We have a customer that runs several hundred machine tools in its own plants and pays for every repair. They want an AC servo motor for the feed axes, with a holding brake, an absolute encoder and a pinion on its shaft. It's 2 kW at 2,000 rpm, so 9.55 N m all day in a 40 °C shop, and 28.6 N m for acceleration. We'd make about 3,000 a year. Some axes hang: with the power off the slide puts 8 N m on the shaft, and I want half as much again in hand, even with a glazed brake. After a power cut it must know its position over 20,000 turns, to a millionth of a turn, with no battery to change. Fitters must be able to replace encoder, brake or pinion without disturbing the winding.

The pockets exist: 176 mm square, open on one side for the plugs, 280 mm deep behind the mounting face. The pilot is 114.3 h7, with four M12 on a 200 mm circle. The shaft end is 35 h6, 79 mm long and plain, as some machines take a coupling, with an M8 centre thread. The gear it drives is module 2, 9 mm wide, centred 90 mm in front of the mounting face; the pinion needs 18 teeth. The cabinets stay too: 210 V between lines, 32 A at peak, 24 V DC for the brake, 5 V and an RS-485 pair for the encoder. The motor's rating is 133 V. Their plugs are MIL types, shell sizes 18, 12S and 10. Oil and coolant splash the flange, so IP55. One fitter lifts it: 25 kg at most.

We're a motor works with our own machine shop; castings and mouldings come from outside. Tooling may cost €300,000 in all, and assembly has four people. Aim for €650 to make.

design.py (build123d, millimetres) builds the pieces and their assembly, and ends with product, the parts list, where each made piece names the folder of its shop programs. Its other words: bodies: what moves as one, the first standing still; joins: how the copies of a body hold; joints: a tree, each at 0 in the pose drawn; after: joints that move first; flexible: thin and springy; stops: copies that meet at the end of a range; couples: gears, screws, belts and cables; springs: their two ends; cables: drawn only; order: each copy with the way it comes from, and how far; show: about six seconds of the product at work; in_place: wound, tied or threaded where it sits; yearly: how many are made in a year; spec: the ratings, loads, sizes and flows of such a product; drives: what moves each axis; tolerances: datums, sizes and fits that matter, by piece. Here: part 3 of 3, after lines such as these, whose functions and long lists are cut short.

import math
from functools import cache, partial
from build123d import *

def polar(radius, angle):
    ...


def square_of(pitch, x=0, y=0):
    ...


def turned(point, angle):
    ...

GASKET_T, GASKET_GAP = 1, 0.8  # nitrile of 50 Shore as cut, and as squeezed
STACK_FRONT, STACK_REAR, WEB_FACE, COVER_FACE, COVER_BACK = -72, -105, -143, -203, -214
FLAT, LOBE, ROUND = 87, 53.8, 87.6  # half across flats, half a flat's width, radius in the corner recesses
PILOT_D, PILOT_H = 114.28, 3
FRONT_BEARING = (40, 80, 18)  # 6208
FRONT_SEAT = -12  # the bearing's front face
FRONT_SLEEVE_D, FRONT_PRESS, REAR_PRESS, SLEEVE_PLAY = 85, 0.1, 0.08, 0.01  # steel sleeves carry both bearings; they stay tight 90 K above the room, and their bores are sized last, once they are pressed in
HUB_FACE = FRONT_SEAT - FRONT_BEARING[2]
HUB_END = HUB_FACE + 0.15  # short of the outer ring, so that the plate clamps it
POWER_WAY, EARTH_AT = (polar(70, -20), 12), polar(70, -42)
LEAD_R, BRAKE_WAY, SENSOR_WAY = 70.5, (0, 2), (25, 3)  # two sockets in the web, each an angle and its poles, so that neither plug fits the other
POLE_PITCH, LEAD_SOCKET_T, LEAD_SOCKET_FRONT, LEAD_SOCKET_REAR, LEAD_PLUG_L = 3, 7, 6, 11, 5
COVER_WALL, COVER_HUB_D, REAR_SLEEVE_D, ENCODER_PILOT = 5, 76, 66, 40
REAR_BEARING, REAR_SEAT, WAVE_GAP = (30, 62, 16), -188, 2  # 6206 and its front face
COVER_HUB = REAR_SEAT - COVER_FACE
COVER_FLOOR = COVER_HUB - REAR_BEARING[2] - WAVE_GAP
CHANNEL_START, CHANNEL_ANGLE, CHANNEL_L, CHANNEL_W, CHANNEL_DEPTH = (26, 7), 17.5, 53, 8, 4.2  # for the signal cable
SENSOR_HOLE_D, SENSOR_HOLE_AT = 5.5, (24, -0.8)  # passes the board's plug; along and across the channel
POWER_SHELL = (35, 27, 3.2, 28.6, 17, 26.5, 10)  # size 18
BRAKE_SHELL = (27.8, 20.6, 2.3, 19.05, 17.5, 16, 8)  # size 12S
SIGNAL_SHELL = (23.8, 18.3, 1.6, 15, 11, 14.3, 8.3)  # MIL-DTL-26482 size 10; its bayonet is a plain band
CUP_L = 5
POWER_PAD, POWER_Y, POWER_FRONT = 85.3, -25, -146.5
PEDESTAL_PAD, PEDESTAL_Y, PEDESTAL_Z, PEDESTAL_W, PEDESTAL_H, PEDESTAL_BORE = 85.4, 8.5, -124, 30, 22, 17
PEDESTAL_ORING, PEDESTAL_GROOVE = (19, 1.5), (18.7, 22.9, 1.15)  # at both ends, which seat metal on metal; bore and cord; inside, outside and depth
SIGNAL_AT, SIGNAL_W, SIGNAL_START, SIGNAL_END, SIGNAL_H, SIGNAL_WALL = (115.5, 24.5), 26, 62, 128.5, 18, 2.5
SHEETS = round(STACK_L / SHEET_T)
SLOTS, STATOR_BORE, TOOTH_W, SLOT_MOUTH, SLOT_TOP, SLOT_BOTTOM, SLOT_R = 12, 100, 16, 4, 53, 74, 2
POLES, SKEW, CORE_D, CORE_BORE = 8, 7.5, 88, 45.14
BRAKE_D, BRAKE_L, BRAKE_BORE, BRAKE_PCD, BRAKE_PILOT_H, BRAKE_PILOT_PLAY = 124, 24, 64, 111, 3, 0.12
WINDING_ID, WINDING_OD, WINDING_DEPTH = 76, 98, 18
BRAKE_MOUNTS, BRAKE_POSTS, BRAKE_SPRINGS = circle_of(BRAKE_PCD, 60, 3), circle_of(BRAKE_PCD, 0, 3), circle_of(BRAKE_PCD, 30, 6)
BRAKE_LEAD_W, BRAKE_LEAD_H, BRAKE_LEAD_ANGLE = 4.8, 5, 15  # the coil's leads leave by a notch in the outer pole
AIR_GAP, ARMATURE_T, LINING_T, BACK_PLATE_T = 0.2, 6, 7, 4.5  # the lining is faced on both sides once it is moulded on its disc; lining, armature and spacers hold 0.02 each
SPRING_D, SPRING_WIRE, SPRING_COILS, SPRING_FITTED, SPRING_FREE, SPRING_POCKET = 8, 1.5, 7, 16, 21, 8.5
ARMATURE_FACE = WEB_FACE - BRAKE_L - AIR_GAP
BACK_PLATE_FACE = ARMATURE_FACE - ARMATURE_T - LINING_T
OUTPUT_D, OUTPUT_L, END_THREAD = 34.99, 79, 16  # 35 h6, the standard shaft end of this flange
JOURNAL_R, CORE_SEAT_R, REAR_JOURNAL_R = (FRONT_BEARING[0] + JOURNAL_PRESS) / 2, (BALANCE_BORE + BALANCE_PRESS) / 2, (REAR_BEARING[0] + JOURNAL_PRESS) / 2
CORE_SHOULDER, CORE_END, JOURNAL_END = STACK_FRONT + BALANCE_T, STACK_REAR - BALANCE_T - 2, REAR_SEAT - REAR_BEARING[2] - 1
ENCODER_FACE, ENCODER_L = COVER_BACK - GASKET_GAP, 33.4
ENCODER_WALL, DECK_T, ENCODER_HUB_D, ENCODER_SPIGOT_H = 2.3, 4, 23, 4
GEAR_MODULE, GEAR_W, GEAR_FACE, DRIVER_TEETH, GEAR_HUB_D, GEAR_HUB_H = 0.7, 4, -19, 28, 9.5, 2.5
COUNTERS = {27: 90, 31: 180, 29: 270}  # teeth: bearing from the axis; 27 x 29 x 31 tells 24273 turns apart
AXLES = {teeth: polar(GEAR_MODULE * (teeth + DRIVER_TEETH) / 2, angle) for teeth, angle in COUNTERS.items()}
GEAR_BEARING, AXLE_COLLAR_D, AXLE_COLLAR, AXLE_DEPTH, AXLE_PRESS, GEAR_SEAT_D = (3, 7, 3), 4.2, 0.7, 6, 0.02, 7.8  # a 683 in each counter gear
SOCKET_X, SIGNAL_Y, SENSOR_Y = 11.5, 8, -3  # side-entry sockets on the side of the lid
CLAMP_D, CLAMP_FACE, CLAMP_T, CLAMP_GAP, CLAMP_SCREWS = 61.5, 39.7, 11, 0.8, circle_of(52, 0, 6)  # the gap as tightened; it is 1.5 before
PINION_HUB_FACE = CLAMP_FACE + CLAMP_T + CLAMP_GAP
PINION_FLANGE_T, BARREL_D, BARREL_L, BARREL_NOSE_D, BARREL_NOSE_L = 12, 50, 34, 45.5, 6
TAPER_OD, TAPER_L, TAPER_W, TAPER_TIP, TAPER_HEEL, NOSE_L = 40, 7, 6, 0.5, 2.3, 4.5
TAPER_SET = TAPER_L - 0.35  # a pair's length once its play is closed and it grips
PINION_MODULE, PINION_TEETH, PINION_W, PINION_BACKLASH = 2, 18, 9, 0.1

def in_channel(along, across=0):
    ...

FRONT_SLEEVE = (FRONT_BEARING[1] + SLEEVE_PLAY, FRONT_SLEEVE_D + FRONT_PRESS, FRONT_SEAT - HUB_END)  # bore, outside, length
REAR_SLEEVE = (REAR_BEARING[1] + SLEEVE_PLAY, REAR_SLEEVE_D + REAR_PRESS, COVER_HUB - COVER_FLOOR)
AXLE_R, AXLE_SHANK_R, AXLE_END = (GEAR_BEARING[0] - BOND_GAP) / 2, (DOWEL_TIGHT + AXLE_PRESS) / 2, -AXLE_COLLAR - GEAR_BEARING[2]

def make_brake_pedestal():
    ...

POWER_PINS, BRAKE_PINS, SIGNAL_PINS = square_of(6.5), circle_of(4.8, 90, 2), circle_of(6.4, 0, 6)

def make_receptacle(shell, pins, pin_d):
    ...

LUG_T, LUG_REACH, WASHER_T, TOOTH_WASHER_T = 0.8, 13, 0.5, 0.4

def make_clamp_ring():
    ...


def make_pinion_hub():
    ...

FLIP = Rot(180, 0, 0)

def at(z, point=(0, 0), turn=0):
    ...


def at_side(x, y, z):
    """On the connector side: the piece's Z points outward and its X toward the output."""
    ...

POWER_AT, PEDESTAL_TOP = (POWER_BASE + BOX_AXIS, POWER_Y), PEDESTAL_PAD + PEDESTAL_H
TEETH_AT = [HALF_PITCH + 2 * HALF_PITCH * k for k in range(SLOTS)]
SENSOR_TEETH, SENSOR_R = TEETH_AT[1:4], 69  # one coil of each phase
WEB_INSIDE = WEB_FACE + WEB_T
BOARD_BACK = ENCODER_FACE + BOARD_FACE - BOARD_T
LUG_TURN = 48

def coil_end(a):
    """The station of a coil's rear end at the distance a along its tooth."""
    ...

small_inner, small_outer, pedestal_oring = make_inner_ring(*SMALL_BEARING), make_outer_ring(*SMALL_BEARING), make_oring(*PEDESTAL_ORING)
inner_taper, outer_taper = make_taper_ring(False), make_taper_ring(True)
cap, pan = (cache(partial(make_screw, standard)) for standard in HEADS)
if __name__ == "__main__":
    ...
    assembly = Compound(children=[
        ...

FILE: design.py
        *[at_side(x, PEDESTAL_Y, PEDESTAL_Z) * pedestal_oring for x in (PEDESTAL_PAD + PEDESTAL_GROOVE[2] / 2, PEDESTAL_TOP - PEDESTAL_GROOVE[2] / 2)],  # Pedestal O-ring
        at_side(PEDESTAL_PAD, PEDESTAL_Y, PEDESTAL_Z) * make_brake_pedestal(),  # Brake pedestal-1
        at_side(PEDESTAL_TOP, PEDESTAL_Y, PEDESTAL_Z) * make_receptacle(BRAKE_SHELL, BRAKE_PINS, 1.6),  # Brake receptacle-1
        *[at_side(PEDESTAL_TOP + BRAKE_SHELL[2], PEDESTAL_Y, PEDESTAL_Z) * Pos(p) * pan(3, 30) for p in square_of(BRAKE_SHELL[1])],  # Pedestal screw
        at(CLAMP_FACE) * make_clamp_ring(),  # Clamp ring-1
        *[at(CLAMP_FACE + CLAMP_T + NOSE_L + k * TAPER_SET) * inner_taper for k in range(2)],  # Inner taper ring
        *[at(CLAMP_FACE + CLAMP_T + NOSE_L + k * TAPER_SET) * outer_taper for k in range(2)],  # Outer taper ring
        at(PINION_HUB_FACE) * make_pinion_hub(),  # Pinion hub-1
        *[at(CLAMP_FACE, p) * FLIP * cap(5, 20) for p in CLAMP_SCREWS],  # Clamp screw
    ])


# ======== Product

def world(x, y, z):
    """A point of the motor, in the product's frame."""
    return [z, x, y + FLAT]


def way(x, y, z):
    return [z, x, y]


def copies(name, count, first=1):
    return [f"{name}-{k}" for k in range(first, first + count)]


def made(name, material, finish, **more):
    return {name: {"folder": name.lower().replace(" ", "_"), "material": material, "finish": finish, **more}}


def put(*names, side=(0, 0, -1), travel=60):
    return {"put": list(names), "from": way(*side), "travel": travel}


def one_by_one(names, **how):
    return [put(name, **how) for name in names]


def band(d, z, size):
    """The tolerance of a round face on the piece's axis, from its size as drawn."""
    return {"at": [d / 2, 0, z], "size": size}


def limits(d, z, nominal, under, over):
    """The same, from the deviations of a standard size."""
    return band(d, z, [round(nominal + deviation - d, 3) for deviation in (under, over)])


def lead(d, colour, *stations):
    """A wire through (x, y, z, heading) stations of the motor."""
    return {"d": d, "finish": f"{colour} plastic", "through": [["frame", world(x, y, z), way(*heading)] for x, y, z, heading in stations]}


FRONT, REAR, OUT, IN = (0, 0, 1), (0, 0, -1), (1, 0, 0), (-1, 0, 0)
PAINT, BLACK_STEEL, DIE_CAST, GRAVITY_CAST, SHEET_STEEL = "#323334 paint", "blackened steel", "aluminium A380", "aluminium A356", "electrical steel M400-50A"
AXIS, RATED_TORQUE, PEAK_TORQUE = way(*FRONT), 9.55, 28.6
STATOR_SHEETS, ROTOR_SHEETS = copies("Stator lamination", SHEETS), copies("Rotor lamination", SHEETS)
# Every screw goes in with medium thread locker, but for the earth screw and the power screws, which carry the earth and have separate lock washers
SCREWS = {"Front screw": "ISO4762 M6x120", "Rear screw": "ISO4762 M6x65", "Ear screw": "ISO7045 M5x16", "Cover screw": "ISO4762 M5x16", "Plate screw": "ISO4762 M5x16",
          "Back plate screw": "ISO4762 M5x30", "Brake screw": "ISO4762 M5x25", "Encoder screw": "ISO4762 M4x12", "Lid screw": "ISO4762 M3x8", "Box screw": "ISO4762 M4x12",
          "Clamp screw": "ISO4762 M5x20", "Earth screw": "ISO7045 M4x8", "Board screw": "ISO7045 M3x8", "Toe screw": "ISO7045 M3x10", "Signal screw": "ISO7045 M3x20",
          "Power screw": "ISO7045 M3x10", "Pedestal screw": "ISO7045 M3x30"}


def heading(angle):
    return (*polar(1, angle), 0)


def on_coil(radius, angle):
    return (*polar(radius, angle), coil_end(radius))


def link(start, end, z):
    """The winding wire in a glass sleeve, from one coil's end to the next one's, each given as (radius, angle), at the station z."""
    (r0, a0), (r1, a1) = start, end
    bend, count = math.degrees(LINK_BEND / r0), round((a1 - a0) / 25)
    arc = [(r0 + (r1 - r0) * k / count, a0 + bend + (a1 - a0 - 2 * bend) * k / count) for k in range(count + 1)]
    return lead(2, "#d9c58b", (*on_coil(r0, a0), REAR), *[(*polar(r, a), z, heading(a + 90)) for r, a in arc], (*on_coil(r1, a1), FRONT))


def from_power_pin(dx, dy, z, x):
    """From a solder cup, down through the box and the window at the station z, and forward at x."""
    pin, y = POWER_AT[0] + dx, POWER_Y + dy
    return [(pin, y, POWER_CUPS, REAR), *[(pin, y, z + POWER_BEND, REAR)] * (dx > 0), (pin - POWER_BEND, y, z, IN), (x + POWER_BEND, y, z, IN), (x, y, z + POWER_BEND, FRONT)]


def phase_lead(colour, pin, through, radius, angle):
    """On through the web, and across the coil ends to the first coil of its phase."""
    x, y = POWER_WAY[0][0] + through[0], POWER_WAY[0][1] + through[1]
    end = on_coil(radius, angle - TAP_OFFSET)
    span, z = Vector(end[0] - x, end[1] - y), WEB_INSIDE + 1
    bend, across = span.normalized() * POWER_BEND, tuple(span.normalized())
    crossing = [(x + bend.X, y + bend.Y, z + POWER_BEND, across), (end[0] - bend.X, end[1] - bend.Y, z + POWER_BEND, across), (*end[:2], z + 2 * POWER_BEND, FRONT)]
    return lead(2.6, colour, *from_power_pin(*pin), (x, y, WEB_FACE - 2, FRONT), (x, y, z, FRONT), *(crossing if span.length > 2 * POWER_BEND else []), (*end, FRONT))


def pole(socket, side, z):
    """An outer pole of a socket in the web, at the station z."""
    angle, poles = socket
    return (*turned((LEAD_R, side * (poles - 1) * POLE_PITCH / 2), angle), z)


def brake_feed(colour, side):
    """From the receptacle to the socket in the web."""
    cup, y = PEDESTAL_TOP - BRAKE_SHELL[6] - CUP_L, PEDESTAL_Y + BRAKE_PINS[0][1] * side
    return lead(1.6, colour, (cup, y, PEDESTAL_Z, IN), (78, PEDESTAL_Y + side, PEDESTAL_Z + 1, IN), (LEAD_R + 1.5, 4.5 + side, PEDESTAL_Z - 2, (-0.5, -0.6, -0.6)), (*pole(BRAKE_WAY, side, SOCKET_TOP), REAR))


def brake_lead(colour, side):
    """From the plug, round the outside of the brake and through its notch to the coil."""
    x, y, _ = pole(BRAKE_WAY, side, 0)
    z, inward = WEB_FACE - BRAKE_L + BRAKE_LEAD_H / 2 + side, heading(BRAKE_LEAD_ANGLE + 180)
    return lead(1.6, colour, (x, y, PLUG_BACK, REAR), (x, y, z + LINK_BEND, REAR), (x, y + LINK_BEND, z, heading(90)), (*polar(BRAKE_D / 2, BRAKE_LEAD_ANGLE), z, inward),
                (*polar(WINDING_OD / 2 - 0.3, BRAKE_LEAD_ANGLE), z, inward))


def on_sensor(tooth, side):
    return (*turned((SENSOR_R, 5 * side), tooth), coil_end(SENSOR_R) - 1.25, heading(tooth + 90))


def sensor_chain():
    """The three thermistors in series, and their two leads to the socket in the web, well outside the links."""
    first, last = SENSOR_TEETH[0], SENSOR_TEETH[-1]
    back = [(*polar(SENSOR_R + 3, a), LINK_LEVEL - 4, heading(a - 90)) for a in range(round(last) + 5, round(first) - 10, -14)]
    return [lead(1.4, "blue", (*pole(SENSOR_WAY, -1, SOCKET_TOP), FRONT), (*pole(SENSOR_WAY, -1, LINK_LEVEL - 3), FRONT), on_sensor(first, -1)),
            *[lead(1.4, "blue", on_sensor(a, 1), on_sensor(b, -1)) for a, b in zip(SENSOR_TEETH, SENSOR_TEETH[1:])],
            lead(1.4, "blue", on_sensor(last, 1), (*polar(SENSOR_R + 1.5, last + 9), LINK_LEVEL, REAR), *back, (*pole(SENSOR_WAY, 1, SOCKET_TOP), REAR))]


def sensor_lead(side):
    """From the plug to the encoder's board, long enough to be plugged in with the cover off."""
    along, across, back = SENSOR_HOLE_AT[0], SENSOR_HOLE_AT[1] - 1.1 + 0.6 * side, heading(CHANNEL_ANGLE + 180)
    return lead(1, "blue", (*pole(SENSOR_WAY, side, PLUG_BACK), REAR), (*pole(SENSOR_WAY, side / 4, BACK_PLATE_FACE), REAR), (*in_channel(along, across), COVER_FACE - 1, REAR),
                (*in_channel(along, across), CHANNEL_LEVEL + 4, REAR), (*in_channel(along - 4, across), CHANNEL_LEVEL, back), (*in_channel(6, across), CHANNEL_LEVEL, back),
                (*in_channel(2, across), CHANNEL_LEVEL - 4, REAR), (*in_channel(2, across), ENCODER_FACE - DECK_T - 1, REAR),
                (SOCKET_X + PLUG_L + PLUG_BEND, SENSOR_Y + side / 2, PLUG_LEVEL + PLUG_BEND, REAR), (SOCKET_X + PLUG_L, SENSOR_Y + side / 2, PLUG_LEVEL, IN), (SOCKET_X, SENSOR_Y + side / 2, PLUG_LEVEL, IN))


SOCKET_TOP, PLUG_BACK = WEB_INSIDE + LEAD_SOCKET_FRONT, WEB_INSIDE - LEAD_SOCKET_REAR - LEAD_PLUG_L
LINK_LEVEL, STAR_LEVEL, LINK_BEND, TAP_OFFSET, POWER_BEND = STACK_REAR - 17.5, STACK_REAR - 20.5, 6, 4, 9
POWER_CUPS, CHANNEL_LEVEL = POWER_FRONT + GASKET_GAP - POWER_SHELL[6] - CUP_L, COVER_BACK + 2
PLUG_LEVEL, PLUG_L, PLUG_BEND = BOARD_BACK - 1.7, 3, 10
PHASES = [(59, -45), (62, -15), (56, 15)]  # the radius of its links, and its first tooth
PIN = POWER_PINS[0][0]
LUG_END, LUG_ENTRY = (Vector(EARTH_AT) + Vector(polar(reach, LUG_TURN)) for reach in (LUG_REACH, LUG_REACH + POWER_BEND))

# Supplies, all from the machine's cabinet, where the inverter, the brake relay and the stop circuit are
#   Motor: 3 x 133 V induced at 2000 rpm; 8.91 A, and 29 A for peak torque when hot, which take 145 and 175 V of the 210 V that the inverter gives from its 300 V link
#          -> power receptacle A, B, C -> 2 mm2 leads -> four coils a phase -> star links.
#   Earth: pin D -> earth lug -> rear bracket -> bare joint faces -> housings -> the power box's bare lip -> power screws and tooth washers -> the receptacle's shell.
#   Brake: 24 V DC, 0.9 A, from the brake relay, which a stop drops -> brake receptacle A, B -> 0.5 mm2 leads -> socket in the web -> plug -> brake coil.
#   Encoder: 5 V DC, 0.15 A, and an RS-485 pair, from the inverter -> signal receptacle -> shielded cable -> J1 of the board.
#   Thermistors: 3.3 V through 4k7 on the board, J2 -> plug -> socket in the web -> three in series, one on each phase; their reinforced insulation, leads included, parts them from the winding.
#   The cabinet holds the fuses, and cuts the drive when a thermistor trips.
#   The two keyed plugs in the board's sockets, ties, and the spare length for plugging in the cover and for soldering a receptacle outside its box are not drawn
CABLES = [
    phase_lead("red", (-PIN, -PIN, POWER_CUPS - POWER_BEND, 70), (1.7, -2.6), *PHASES[0]),
    phase_lead("white", (PIN, PIN, POWER_CUPS - POWER_BEND - 5, 64), (-2.5, 0.9), *PHASES[1]),
    phase_lead("black", (-PIN, PIN, POWER_CUPS - POWER_BEND, 70), (2.2, 2), *PHASES[2]),
    lead(2.6, "green", *from_power_pin(PIN, -PIN, POWER_CUPS - POWER_BEND - 5, 65), (LUG_ENTRY.X, LUG_ENTRY.Y, WEB_FACE - 2.2 - POWER_BEND, FRONT), (LUG_END.X, LUG_END.Y, WEB_FACE - 2.2, heading(LUG_TURN + 180))),
    *[link((r, a + 90 * k + TAP_OFFSET), (r, a + 90 * (k + 1) - TAP_OFFSET), LINK_LEVEL) for r, a in PHASES for k in range(3)],
    *[link((r0, a0 + 270 + TAP_OFFSET), (r1, a1 + 270 + TAP_OFFSET), STAR_LEVEL) for (r0, a0), (r1, a1) in zip(PHASES, PHASES[1:])],
    brake_feed("yellow", 1), brake_feed("grey", -1), brake_lead("yellow", 1), brake_lead("grey", -1), *sensor_chain(), sensor_lead(1), sensor_lead(-1),
    lead(3.2, "grey", (SOCKET_X, SIGNAL_Y, PLUG_LEVEL, OUT), (SOCKET_X + PLUG_L, SIGNAL_Y, PLUG_LEVEL, OUT), (SOCKET_X + PLUG_L + PLUG_BEND, SIGNAL_Y, PLUG_LEVEL + PLUG_BEND, FRONT),
         (*in_channel(-1, 1.4), CHANNEL_LEVEL - 10.5, FRONT), (*in_channel(9.5, 1.4), CHANNEL_LEVEL, heading(CHANNEL_ANGLE)),
         (*in_channel(42, 1.4), CHANNEL_LEVEL, heading(CHANNEL_ANGLE)), (94, SIGNAL_AT[1], COVER_BACK - 13, OUT), (SIGNAL_AT[0] - 11, SIGNAL_AT[1], COVER_BACK - 13, OUT),
         (*SIGNAL_AT, COVER_FACE + GASKET_GAP - SIGNAL_SHELL[6] - CUP_L, FRONT)),
]

product = {
    "name": "AC servo motor 2 kW with brake and absolute encoder",
    "yearly": 3000,
    "pieces": {
        **made("Front bracket", GRAVITY_CAST, PAINT), **made("Rear bracket", GRAVITY_CAST, PAINT), **made("Brake housing", GRAVITY_CAST, PAINT), **made("Rear cover", GRAVITY_CAST, PAINT),
        **made("Encoder housing", DIE_CAST, PAINT), **made("Encoder lid", DIE_CAST, PAINT), **made("Power box", DIE_CAST, PAINT), **made("Signal box", DIE_CAST, PAINT),
        **made("Brake pedestal", "aluminium 6063-T6", PAINT), **made("Rating plate", "aluminium 1050-H14", "aluminium"),
        **made("Stator lamination", SHEET_STEEL, PAINT), **made("Dowel sleeve", "free-cutting steel 11SMnPb30", "steel"),
        **made("Front sleeve", "steel C45", "steel"), **made("Rear sleeve", "steel C45", "steel"), **made("End insulator", "PBT-GF30 V0", "#e6dcc0 plastic"),
        **made("Slot liner", "PET", "white plastic", flexible=True), **made("Slot wedge", "PBT-GF30 V0", "#e6dcc0 plastic"),  # the liner is polyester film faced with aramid paper
        **made("Shaft", "steel C45", "steel"), **made("Rotor lamination", SHEET_STEEL, "steel"), **made("Balance ring", "stainless steel 303", "stainless steel"),
        **made("Bearing plate", "structural steel S355", "zinc steel"),
        **made("Brake body", "mild steel S235", "zinc steel"), **made("Armature", "mild steel S235", BLACK_STEEL), **made("Back plate", "mild steel S235", BLACK_STEEL),
        **made("Brake disc", "structural steel S355", "steel"), **made("Brake hub", "steel C45", BLACK_STEEL), **made("Brake spacer", "free-cutting steel 11SMnPb30", "steel"),
        **made("Brake spring", "spring steel", "steel"), **made("Brake lining", "bakelite", "#5a4a3a plastic"),  # a phenolic friction compound
        **made("Oldham disc", "acetal (POM)", "black plastic"), **made("Encoder shaft", "stainless steel 303", "stainless steel"),
        **made("Driver gear", "acetal (POM)", "white plastic"), **made("Gear 27", "PA6", "white plastic"), **made("Gear 29", "PA6", "white plastic"), **made("Gear 31", "PA6", "white plastic"),
        **made("Gear pin", "stainless steel 303", "stainless steel"), **made("Code hub", "stainless steel 303", "stainless steel"), **made("Encoder board", "FR4", "green plastic"),
        **made("Base gasket", "rubber NBR", "black rubber"), **made("Lid gasket", "rubber NBR", "black rubber"), **made("Box gasket", "rubber NBR", "black rubber"),
        **made("Clamp ring", "steel C45", "steel"), **made("Pinion hub", "alloy steel 42CrMo4", BLACK_STEEL),
        **{name: {"bought": size, "finish": BLACK_STEEL} for name, size in SCREWS.items()},
        "Dowel": {"bought": "ISO2338 3x10"},
        "O-ring": {"bought": "ORING 160x2", "material": "rubber NBR", "finish": "black rubber"}, "Pedestal O-ring": {"bought": "ORING 19x1.5", "material": "rubber NBR", "finish": "black rubber"},
        "Coil": {"bought": "enamelled copper wire 1.32 mm class H, 47 turns needle wound on the tooth, 8.91 A", "material": "copper", "finish": "copper", "grams": 77},
        "Thermistor": {"bought": "PTC thermistor 130 C, one of a DIN 44082 triplet, 5 V, reinforced insulation on bead and leads, tested at 4 kV", "finish": "blue plastic", "grams": 0.2},
        "Rotor magnet": {"bought": "NdFeB arc magnet N42SH 33 x 16.4 x 5", "finish": "nickel", "grams": 16.5},
        "Magnet band": {"bought": "glass-epoxy banding tape 0.3 x 33", "finish": "#c9c08a plastic", "grams": 6},
        "Core key": {"bought": "parallel key DIN 6885 A 8x7x28", "material": "steel C45", "finish": "steel", "grams": 12},
        "Hub key": {"bought": "parallel key DIN 6885 A 8x7x18", "material": "steel C45", "finish": "steel", "grams": 7},
        "Front bearing inner": {"bought": "ball bearing 6208-2RS 40x80x18", "finish": "steel", "grams": 120},
        "Front bearing outer": {"bought": "ball bearing 6208-2RS 40x80x18", "finish": "steel", "grams": 250},
        "Rear bearing inner": {"bought": "ball bearing 6206-2RS 30x62x16", "finish": "steel", "grams": 65},
        "Rear bearing outer": {"bought": "ball bearing 6206-2RS 30x62x16", "finish": "steel", "grams": 135},
        "Encoder bearing inner": {"bought": "BEARING 688"}, "Encoder bearing outer": {"bought": "BEARING 688"},
        "Gear bearing inner": {"bought": "BEARING 683"}, "Gear bearing outer": {"bought": "BEARING 683"},
        "Front circlip": {"bought": "circlip DIN 471 40x1.75", "material": "spring steel", "finish": BLACK_STEEL, "grams": 6, "flexible": True},
        "Hub circlip": {"bought": "circlip DIN 471 35x1.5", "material": "spring steel", "finish": BLACK_STEEL, "grams": 4, "flexible": True},
        "Lip seal": {"bought": "rotary shaft seal 40x65x10 NBR", "material": "rubber NBR", "finish": "black rubber", "grams": 28},
        "Wave spring": {"bought": "wave spring for a 62 bore, 4 waves of 4.5 x 0.6, free height 4.3, 165 N at 2", "material": "spring steel", "finish": "steel", "grams": 4, "flexible": True},
        "Brake coil": {"bought": "potted brake coil 24 V DC 22 W", "material": "copper", "finish": "copper", "grams": 290},
        "Sensor magnet": {"bought": "MAGNET 6x2.5"},  # magnetised across its diameter
        "Code disc": {"bought": "reflective absolute code disc 26 x 11.6 x 1, 256 lines and a random track", "material": "glass", "finish": "chrome", "grams": 1.1},
        **{f"{use} {half}": {"bought": f"connector {half}, {poles} poles at 3 mm, keyed and latched, 250 V 5 A", "material": "PA6", "finish": "white plastic", "grams": 1}
           for use, (_, poles) in (("Brake", BRAKE_WAY), ("Thermistor", SENSOR_WAY)) for half in ("socket", "plug")},
        "Tooth washer": {"bought": "serrated lock washer DIN 6798 A 3.2", "material": "spring steel", "finish": "zinc steel", "grams": 0.06},
        "Earth washer": {"bought": "DIN137 M4"}, "Grommet": {"bought": "grommet 9 in 12, for a 5 wall", "material": "rubber NBR", "finish": "black rubber", "grams": 1},
        "Earth lug": {"bought": "crimp ring terminal M4, 2.5 mm2", "material": "copper", "finish": "tin", "grams": 1},
        "Power receptacle": {"bought": "connector receptacle MS3102A18-10P, 4 pins, 500 V 23 A", "finish": "#3b3a33 paint", "grams": 35},
        "Brake receptacle": {"bought": "connector receptacle MS3102A12S-3P, 2 pins, 24 V 13 A", "finish": "#3b3a33 paint", "grams": 14},
        "Signal receptacle": {"bought": "connector receptacle MS3112E10-6P, 6 pins, 5 V 7.5 A", "finish": "#3b3a33 paint", "grams": 11},
        "Power gasket": {"bought": "receptacle flange gasket size 18", "material": "rubber CR", "finish": "black rubber", "grams": 0.5},
        "Signal gasket": {"bought": "receptacle flange gasket size 10", "material": "rubber CR", "finish": "black rubber", "grams": 0.4},
        "Inner taper ring": {"bought": "locking element 35x40x7, inner ring", "material": "steel C45", "finish": "steel", "grams": 7},
        "Outer taper ring": {"bought": "locking element 35x40x7, outer ring", "material": "steel C45", "finish": "steel", "grams": 8},
    },
    "bodies": {  # the brake disc floats 0.2 on its spline, and the Oldham disc on its tangs; both count as part of the rotor
        "frame": ["Front bracket-1"],
        "rotor": ["Shaft-1", "Core key-1", "Hub key-1", *copies("Balance ring", 2), *ROTOR_SHEETS, *copies("Rotor magnet", 2 * POLES), "Magnet band-1", "Front bearing inner-1", "Front circlip-1",
                  "Rear bearing inner-1", "Brake hub-1", "Hub circlip-1", "Brake disc-1", "Brake lining-1", "Oldham disc-1", "Encoder shaft-1", *copies("Encoder bearing inner", 2),
                  "Driver gear-1", "Code hub-1", "Code disc-1", "Clamp ring-1", *copies("Inner taper ring", 2), *copies("Outer taper ring", 2), "Pinion hub-1", *copies("Clamp screw", 6)],
        "armature": ["Armature-1"],
        **{f"gear {teeth}": [f"Gear {teeth}-1", f"Sensor magnet-{k}", f"Gear bearing outer-{k}"] for k, teeth in enumerate(COUNTERS, 1)},
    },
    "joins": [
        *[[a, b, "weld"] for a, b in zip(STATOR_SHEETS, STATOR_SHEETS[1:])],  # laser seams along the stack
        ["End insulator-1", STATOR_SHEETS[0], "glue"], ["End insulator-2", STATOR_SHEETS[-1], "glue"],
        *[[name, STATOR_SHEETS[0], "glue"] for name in copies("Slot liner", SLOTS) + copies("Dowel sleeve", 2)],  # impregnating varnish, which also seals the stack; sealant at its two faces is not drawn
        *[[f"{name}-{k}", f"Slot liner-{k}", "glue"] for name in ("Coil", "Slot wedge") for k in range(1, SLOTS + 1)],
        *[[f"Thermistor-{k}", f"Coil-{TEETH_AT.index(a) + 1}", "glue"] for k, a in enumerate(SENSOR_TEETH, 1)], ["Rating plate-1", "Front bracket-1", "glue"],
        ["Front sleeve-1", "Front bracket-1", "press"], ["Rear sleeve-1", "Rear cover-1", "press"],
        *[[f"{use} {half}-1", other, "snap"] for use in ("Brake", "Thermistor") for half, other in (("socket", "Rear bracket-1"), ("plug", f"{use} socket-1"))],
        *[[ring, "Shaft-1", "press"] for ring in (*copies("Balance ring", 2), "Front bearing inner-1", "Rear bearing inner-1")],
        *[[magnet, ROTOR_SHEETS[(2 * (k // POLES) + 1) * SHEETS // 4], "glue"] for k, magnet in enumerate(copies("Rotor magnet", 2 * POLES))],
        *[[sheet, "Shaft-1", "glue"] for sheet in ROTOR_SHEETS],  # retaining compound, so that the key doesn't fret at each reversal
        ["Magnet band-1", "Rotor magnet-1", "glue"], ["Lip seal-1", "Front bracket-1", "press"], ["Grommet-1", "Rear bracket-1", "snap"],
        ["Front circlip-1", "Shaft-1", "snap"], ["Hub circlip-1", "Shaft-1", "snap"],
        ["Dowel-1", "Rear bracket-1", "press"], ["Dowel-2", "Rear cover-1", "press"],
        ["Brake coil-1", "Brake body-1", "glue"], ["Brake lining-1", "Brake disc-1", "overmould"],
        *[[name, "Encoder shaft-1", "glue"] for name in (*copies("Encoder bearing inner", 2), "Code hub-1")], ["Code disc-1", "Code hub-1", "glue"], ["Driver gear-1", "Encoder shaft-1", "press"],
        *[[ring, "Encoder housing-1", "glue"] for ring in copies("Encoder bearing outer", 2)], *[[pin, "Encoder housing-1", "press"] for pin in copies("Gear pin", 3)],
        *[[f"{name}-{k}", f"Gear {teeth}-1", "glue"] for k, teeth in enumerate(COUNTERS, 1) for name in ("Sensor magnet", "Gear bearing outer")],
        *[[f"Gear bearing inner-{k}", f"Gear pin-{k}", "glue"] for k in (1, 2, 3)],
        *[[ring, "Shaft-1", "press"] for ring in copies("Inner taper ring", 2)],  # both rings slide on, and grip only once the clamp screws wedge them
        *[[ring, "Pinion hub-1", "press"] for ring in copies("Outer taper ring", 2)],
    ],
    "joints": [
        {"name": "shaft", "type": "hinge", "on": "frame", "moves": "rotor", "at": world(0, 0, HUB_FACE + FRONT_BEARING[2] / 2), "axis": AXIS, "after": {"brake": AIR_GAP}},
        {"name": "brake", "type": "slide", "on": "frame", "moves": "armature", "at": world(0, 0, ARMATURE_FACE), "axis": AXIS, "range": [0, AIR_GAP]},  # the brake coil pulls it, against the springs
        *[{"name": f"counter {teeth}", "type": "hinge", "on": "frame", "moves": f"gear {teeth}", "at": world(*p, ENCODER_FACE + GEAR_FACE - GEAR_W / 2), "axis": AXIS} for teeth, p in AXLES.items()],
    ],
    "stops": [{"joint": "brake", "at": 0, "between": ["Armature-1", "Brake lining-1"]}, {"joint": "brake", "at": AIR_GAP, "between": ["Armature-1", "Brake body-1"]}],
    "couples": [{"follows": f"counter {teeth}", "drive": "shaft", "ratio": -DRIVER_TEETH / teeth, "between": [f"Gear {teeth}-1", "Driver gear-1"]} for teeth in COUNTERS],
    "springs": [{"copy": f"Brake spring-{k}", "from": ["frame", world(*p, ARMATURE_FACE + SPRING_FITTED)], "to": ["armature", world(*p, ARMATURE_FACE)]} for k, p in enumerate(BRAKE_SPRINGS, 1)],
    "drives": [{"joint": "shaft", "by": ["Coil-1", "Rotor magnet-1"], "rated": RATED_TORQUE, "peak": PEAK_TORQUE, "speed": 12000, "brake": True}],
    "cables": CABLES,
    "order": [
        {"group": "rotor", "steps": [
            {"put": ["Shaft-1"]}, put("Balance ring-1", travel=160), put("Core key-1", side=OUT, travel=20), *one_by_one(ROTOR_SHEETS, travel=150), put("Balance ring-2", travel=120),
            *[put(name, side=(*polar(1, (1 - 2 * (k // POLES)) * SKEW / 2 + 360 * k / POLES), 0), travel=20) for k, name in enumerate(copies("Rotor magnet", 2 * POLES))],
            {"put": ["Magnet band-1"], "in_place": "wound"}, put("Hub key-1", side=OUT, travel=20), put("Bearing plate-1", side=FRONT, travel=130),
            put("Front bearing inner-1", "Front bearing outer-1", side=FRONT, travel=120), put("Front circlip-1", side=FRONT, travel=100)]},
        {"group": "stator", "steps": [
            {"put": STATOR_SHEETS[:1]}, *one_by_one(STATOR_SHEETS[1:], travel=10), put(*copies("Dowel sleeve", 2)),
            put("End insulator-1", side=FRONT, travel=20), put("End insulator-2", travel=20), put(*copies("Slot liner", SLOTS)),
            {"put": copies("Coil", SLOTS), "in_place": "wound"}, put(*copies("Slot wedge", SLOTS)), put(*copies("Thermistor", 3), travel=20)]},
        {"group": "brake disc", "steps": [{"put": ["Brake disc-1"]}, put("Brake lining-1")]},
        {"group": "brake", "steps": [
            {"put": ["Brake body-1"]}, put("Brake coil-1"), put(*copies("Brake spring", 6)), put(*copies("Brake spacer", 3)), put("Armature-1"), put("@brake disc"), put("Back plate-1"),
            put(*copies("Back plate screw", 3))]},
        {"group": "rear end", "steps": [
            {"put": ["Rear bracket-1"]}, put("Dowel-1"), put("O-ring-1"), put("Grommet-1"), put("Earth lug-1"), put("Earth washer-1"), put("Earth screw-1"),
            put("Brake socket-1", "Thermistor socket-1", side=FRONT)]},  # the brake's two leads are led out through the side now, while the bracket is open
        {"group": "cover", "steps": [{"put": ["Rear cover-1"]}, put("Rear sleeve-1", side=FRONT),  # and bored to size in place
                                     put("Dowel-2", side=FRONT), put("O-ring-2", side=FRONT), put("Wave spring-1", side=FRONT)]},
        *[{"group": f"counter {teeth}", "steps": [{"put": [f"Gear {teeth}-1"]}, put(f"Gear bearing inner-{k}", f"Gear bearing outer-{k}", side=FRONT, travel=10), put(f"Sensor magnet-{k}", travel=10)]}
          for k, teeth in enumerate(COUNTERS, 1)],
        {"group": "encoder", "steps": [
            {"put": ["Encoder housing-1"]}, put(*copies("Gear pin", 3)), *[put(f"Encoder bearing inner-{k}", f"Encoder bearing outer-{k}", side=FRONT) for k in (1, 2)],
            put("Encoder shaft-1", side=FRONT), put("Driver gear-1"), *[put(f"@counter {teeth}") for teeth in COUNTERS], put("Code hub-1"), put("Code disc-1"),
            put("Encoder board-1"), put(*copies("Board screw", 4))]},
        {"group": "pinion", "steps": [
            {"put": ["Pinion hub-1"]}, *one_by_one(["Outer taper ring-2", "Inner taper ring-2", "Outer taper ring-1", "Inner taper ring-1", "Clamp ring-1"]),
            put(*copies("Clamp screw", 6))]},
        {"put": ["Front bracket-1"]}, put("Front sleeve-1"),  # and bored to size in place
        put("@rotor", travel=170), put(*copies("Plate screw", 4), travel=200), put("@stator", travel=170), put("@rear end", travel=120),
        put(*copies("Front screw", 4), side=FRONT, travel=170), put("@brake", travel=100), put(*copies("Brake screw", 3)), put("Brake plug-1"),
        put("Brake hub-1"), put("Hub circlip-1"),  # the coil is energised meanwhile, so that the hub can centre the disc
        put("Rear bearing inner-1", "Rear bearing outer-1"),  # pressed by its inner ring, with the shaft's bare output end on the anvil, so that no force passes the front bearing
        put("Brake housing-1", travel=80), put(*copies("Rear screw", 4), travel=130), put("Thermistor plug-1"), put("@cover"), put(*copies("Ear screw", 2), *copies("Cover screw", 2)), put("Lip seal-1", side=FRONT, travel=100),
        put("Oldham disc-1"), put("Base gasket-1"), put("@encoder"),  # its tang is first set by eye, square to the shaft's
        put(*copies("Encoder screw", 4)), put("Signal box-1"), put("Toe screw-1"),
        put("Signal gasket-1", side=FRONT, travel=20), put("Signal receptacle-1", side=FRONT, travel=30), put(*copies("Signal screw", 4), side=FRONT, travel=30),
        put("Lid gasket-1"), put("Encoder lid-1"), put(*copies("Lid screw", 4)),
        put("Box gasket-1", side=OUT), put("Power box-1", side=OUT), put(*copies("Box screw", 2), side=OUT),
        put("Power gasket-1", side=FRONT, travel=20), put("Power receptacle-1", side=FRONT, travel=30), put(*copies("Tooth washer", 4), side=FRONT, travel=30),
        put(*copies("Power screw", 4), side=FRONT, travel=30),
        *one_by_one(["Pedestal O-ring-1", "Brake pedestal-1", "Pedestal O-ring-2", "Brake receptacle-1"], side=OUT), put(*copies("Pedestal screw", 4), side=OUT),
        put("Rating plate-1", side=OUT), put("@pinion", side=FRONT),  # its screws are only started beforehand, and tightened on the shaft with an L-key
    ],

    "tolerances": {
        "Front bracket": {"features": [band(FRONT_SLEEVE_D, (HUB_END + FRONT_SEAT) / 2, "JS6"), limits(PILOT_D, PILOT_H / 2, round(PILOT_D, 1), -0.035, 0)]},  # the pilot is h7
        "Rear cover": {"features": [band(REAR_SLEEVE_D, (COVER_HUB + COVER_FLOOR) / 2, "JS6")]},
        "Front sleeve": {"features": [band(FRONT_SLEEVE[1], FRONT_SLEEVE[2] / 2, "js6"), limits(FRONT_SLEEVE[0], FRONT_SLEEVE[2] / 2, FRONT_BEARING[1], 0, 0.03)]},  # H7 for the locked bearing
        "Rear sleeve": {"features": [band(REAR_SLEEVE[1], REAR_SLEEVE[2] / 2, "js6"), limits(REAR_SLEEVE[0], REAR_SLEEVE[2] / 2, REAR_BEARING[1], 0.01, 0.029)]},  # G6 for the sliding one
        "Shaft": {"features": [limits(2 * JOURNAL_R, (HUB_FACE + FRONT_SEAT) / 2, FRONT_BEARING[0], 0.002, 0.013),  # both journals are k5, and the output end h6
                               limits(2 * REAR_JOURNAL_R, (REAR_SEAT + JOURNAL_END) / 2, REAR_BEARING[0], 0.002, 0.011), limits(OUTPUT_D, OUTPUT_L / 2, round(OUTPUT_D), -0.016, 0)]},
        "Gear pin": {"features": [band(2 * AXLE_SHANK_R, AXLE_DEPTH / 2, "js6")]},
    },
    "show": [{"move": {"brake": AIR_GAP}, "seconds": 0.4}, {"move": {"shaft": 1080}, "seconds": 2.6}, {"move": {"shaft": 900}, "seconds": 1}, {"move": {"shaft": 0}, "seconds": 2}, {"move": {"brake": 0}, "seconds": 0.4}],
    "spec": {
        "grams": 20000,
        "size": [349, None, 174], "mates": [["Front bracket-1", "PCD 200"], ["Shaft-1", "M8"]], "volts": 133, "watts": 2000,
        "ip": 55,
        "loads": [{"joint": "shaft", "newton_metres": PEAK_TORQUE},
                  {"on": "Pinion hub-1", "newtons": round(2000 * PEAK_TORQUE / (PINION_MODULE * PINION_TEETH)), "way": [0, 0, -1], "at": world(0, 0, PINION_HUB_FACE + BARREL_L + PINION_W / 2)}],
    },
}
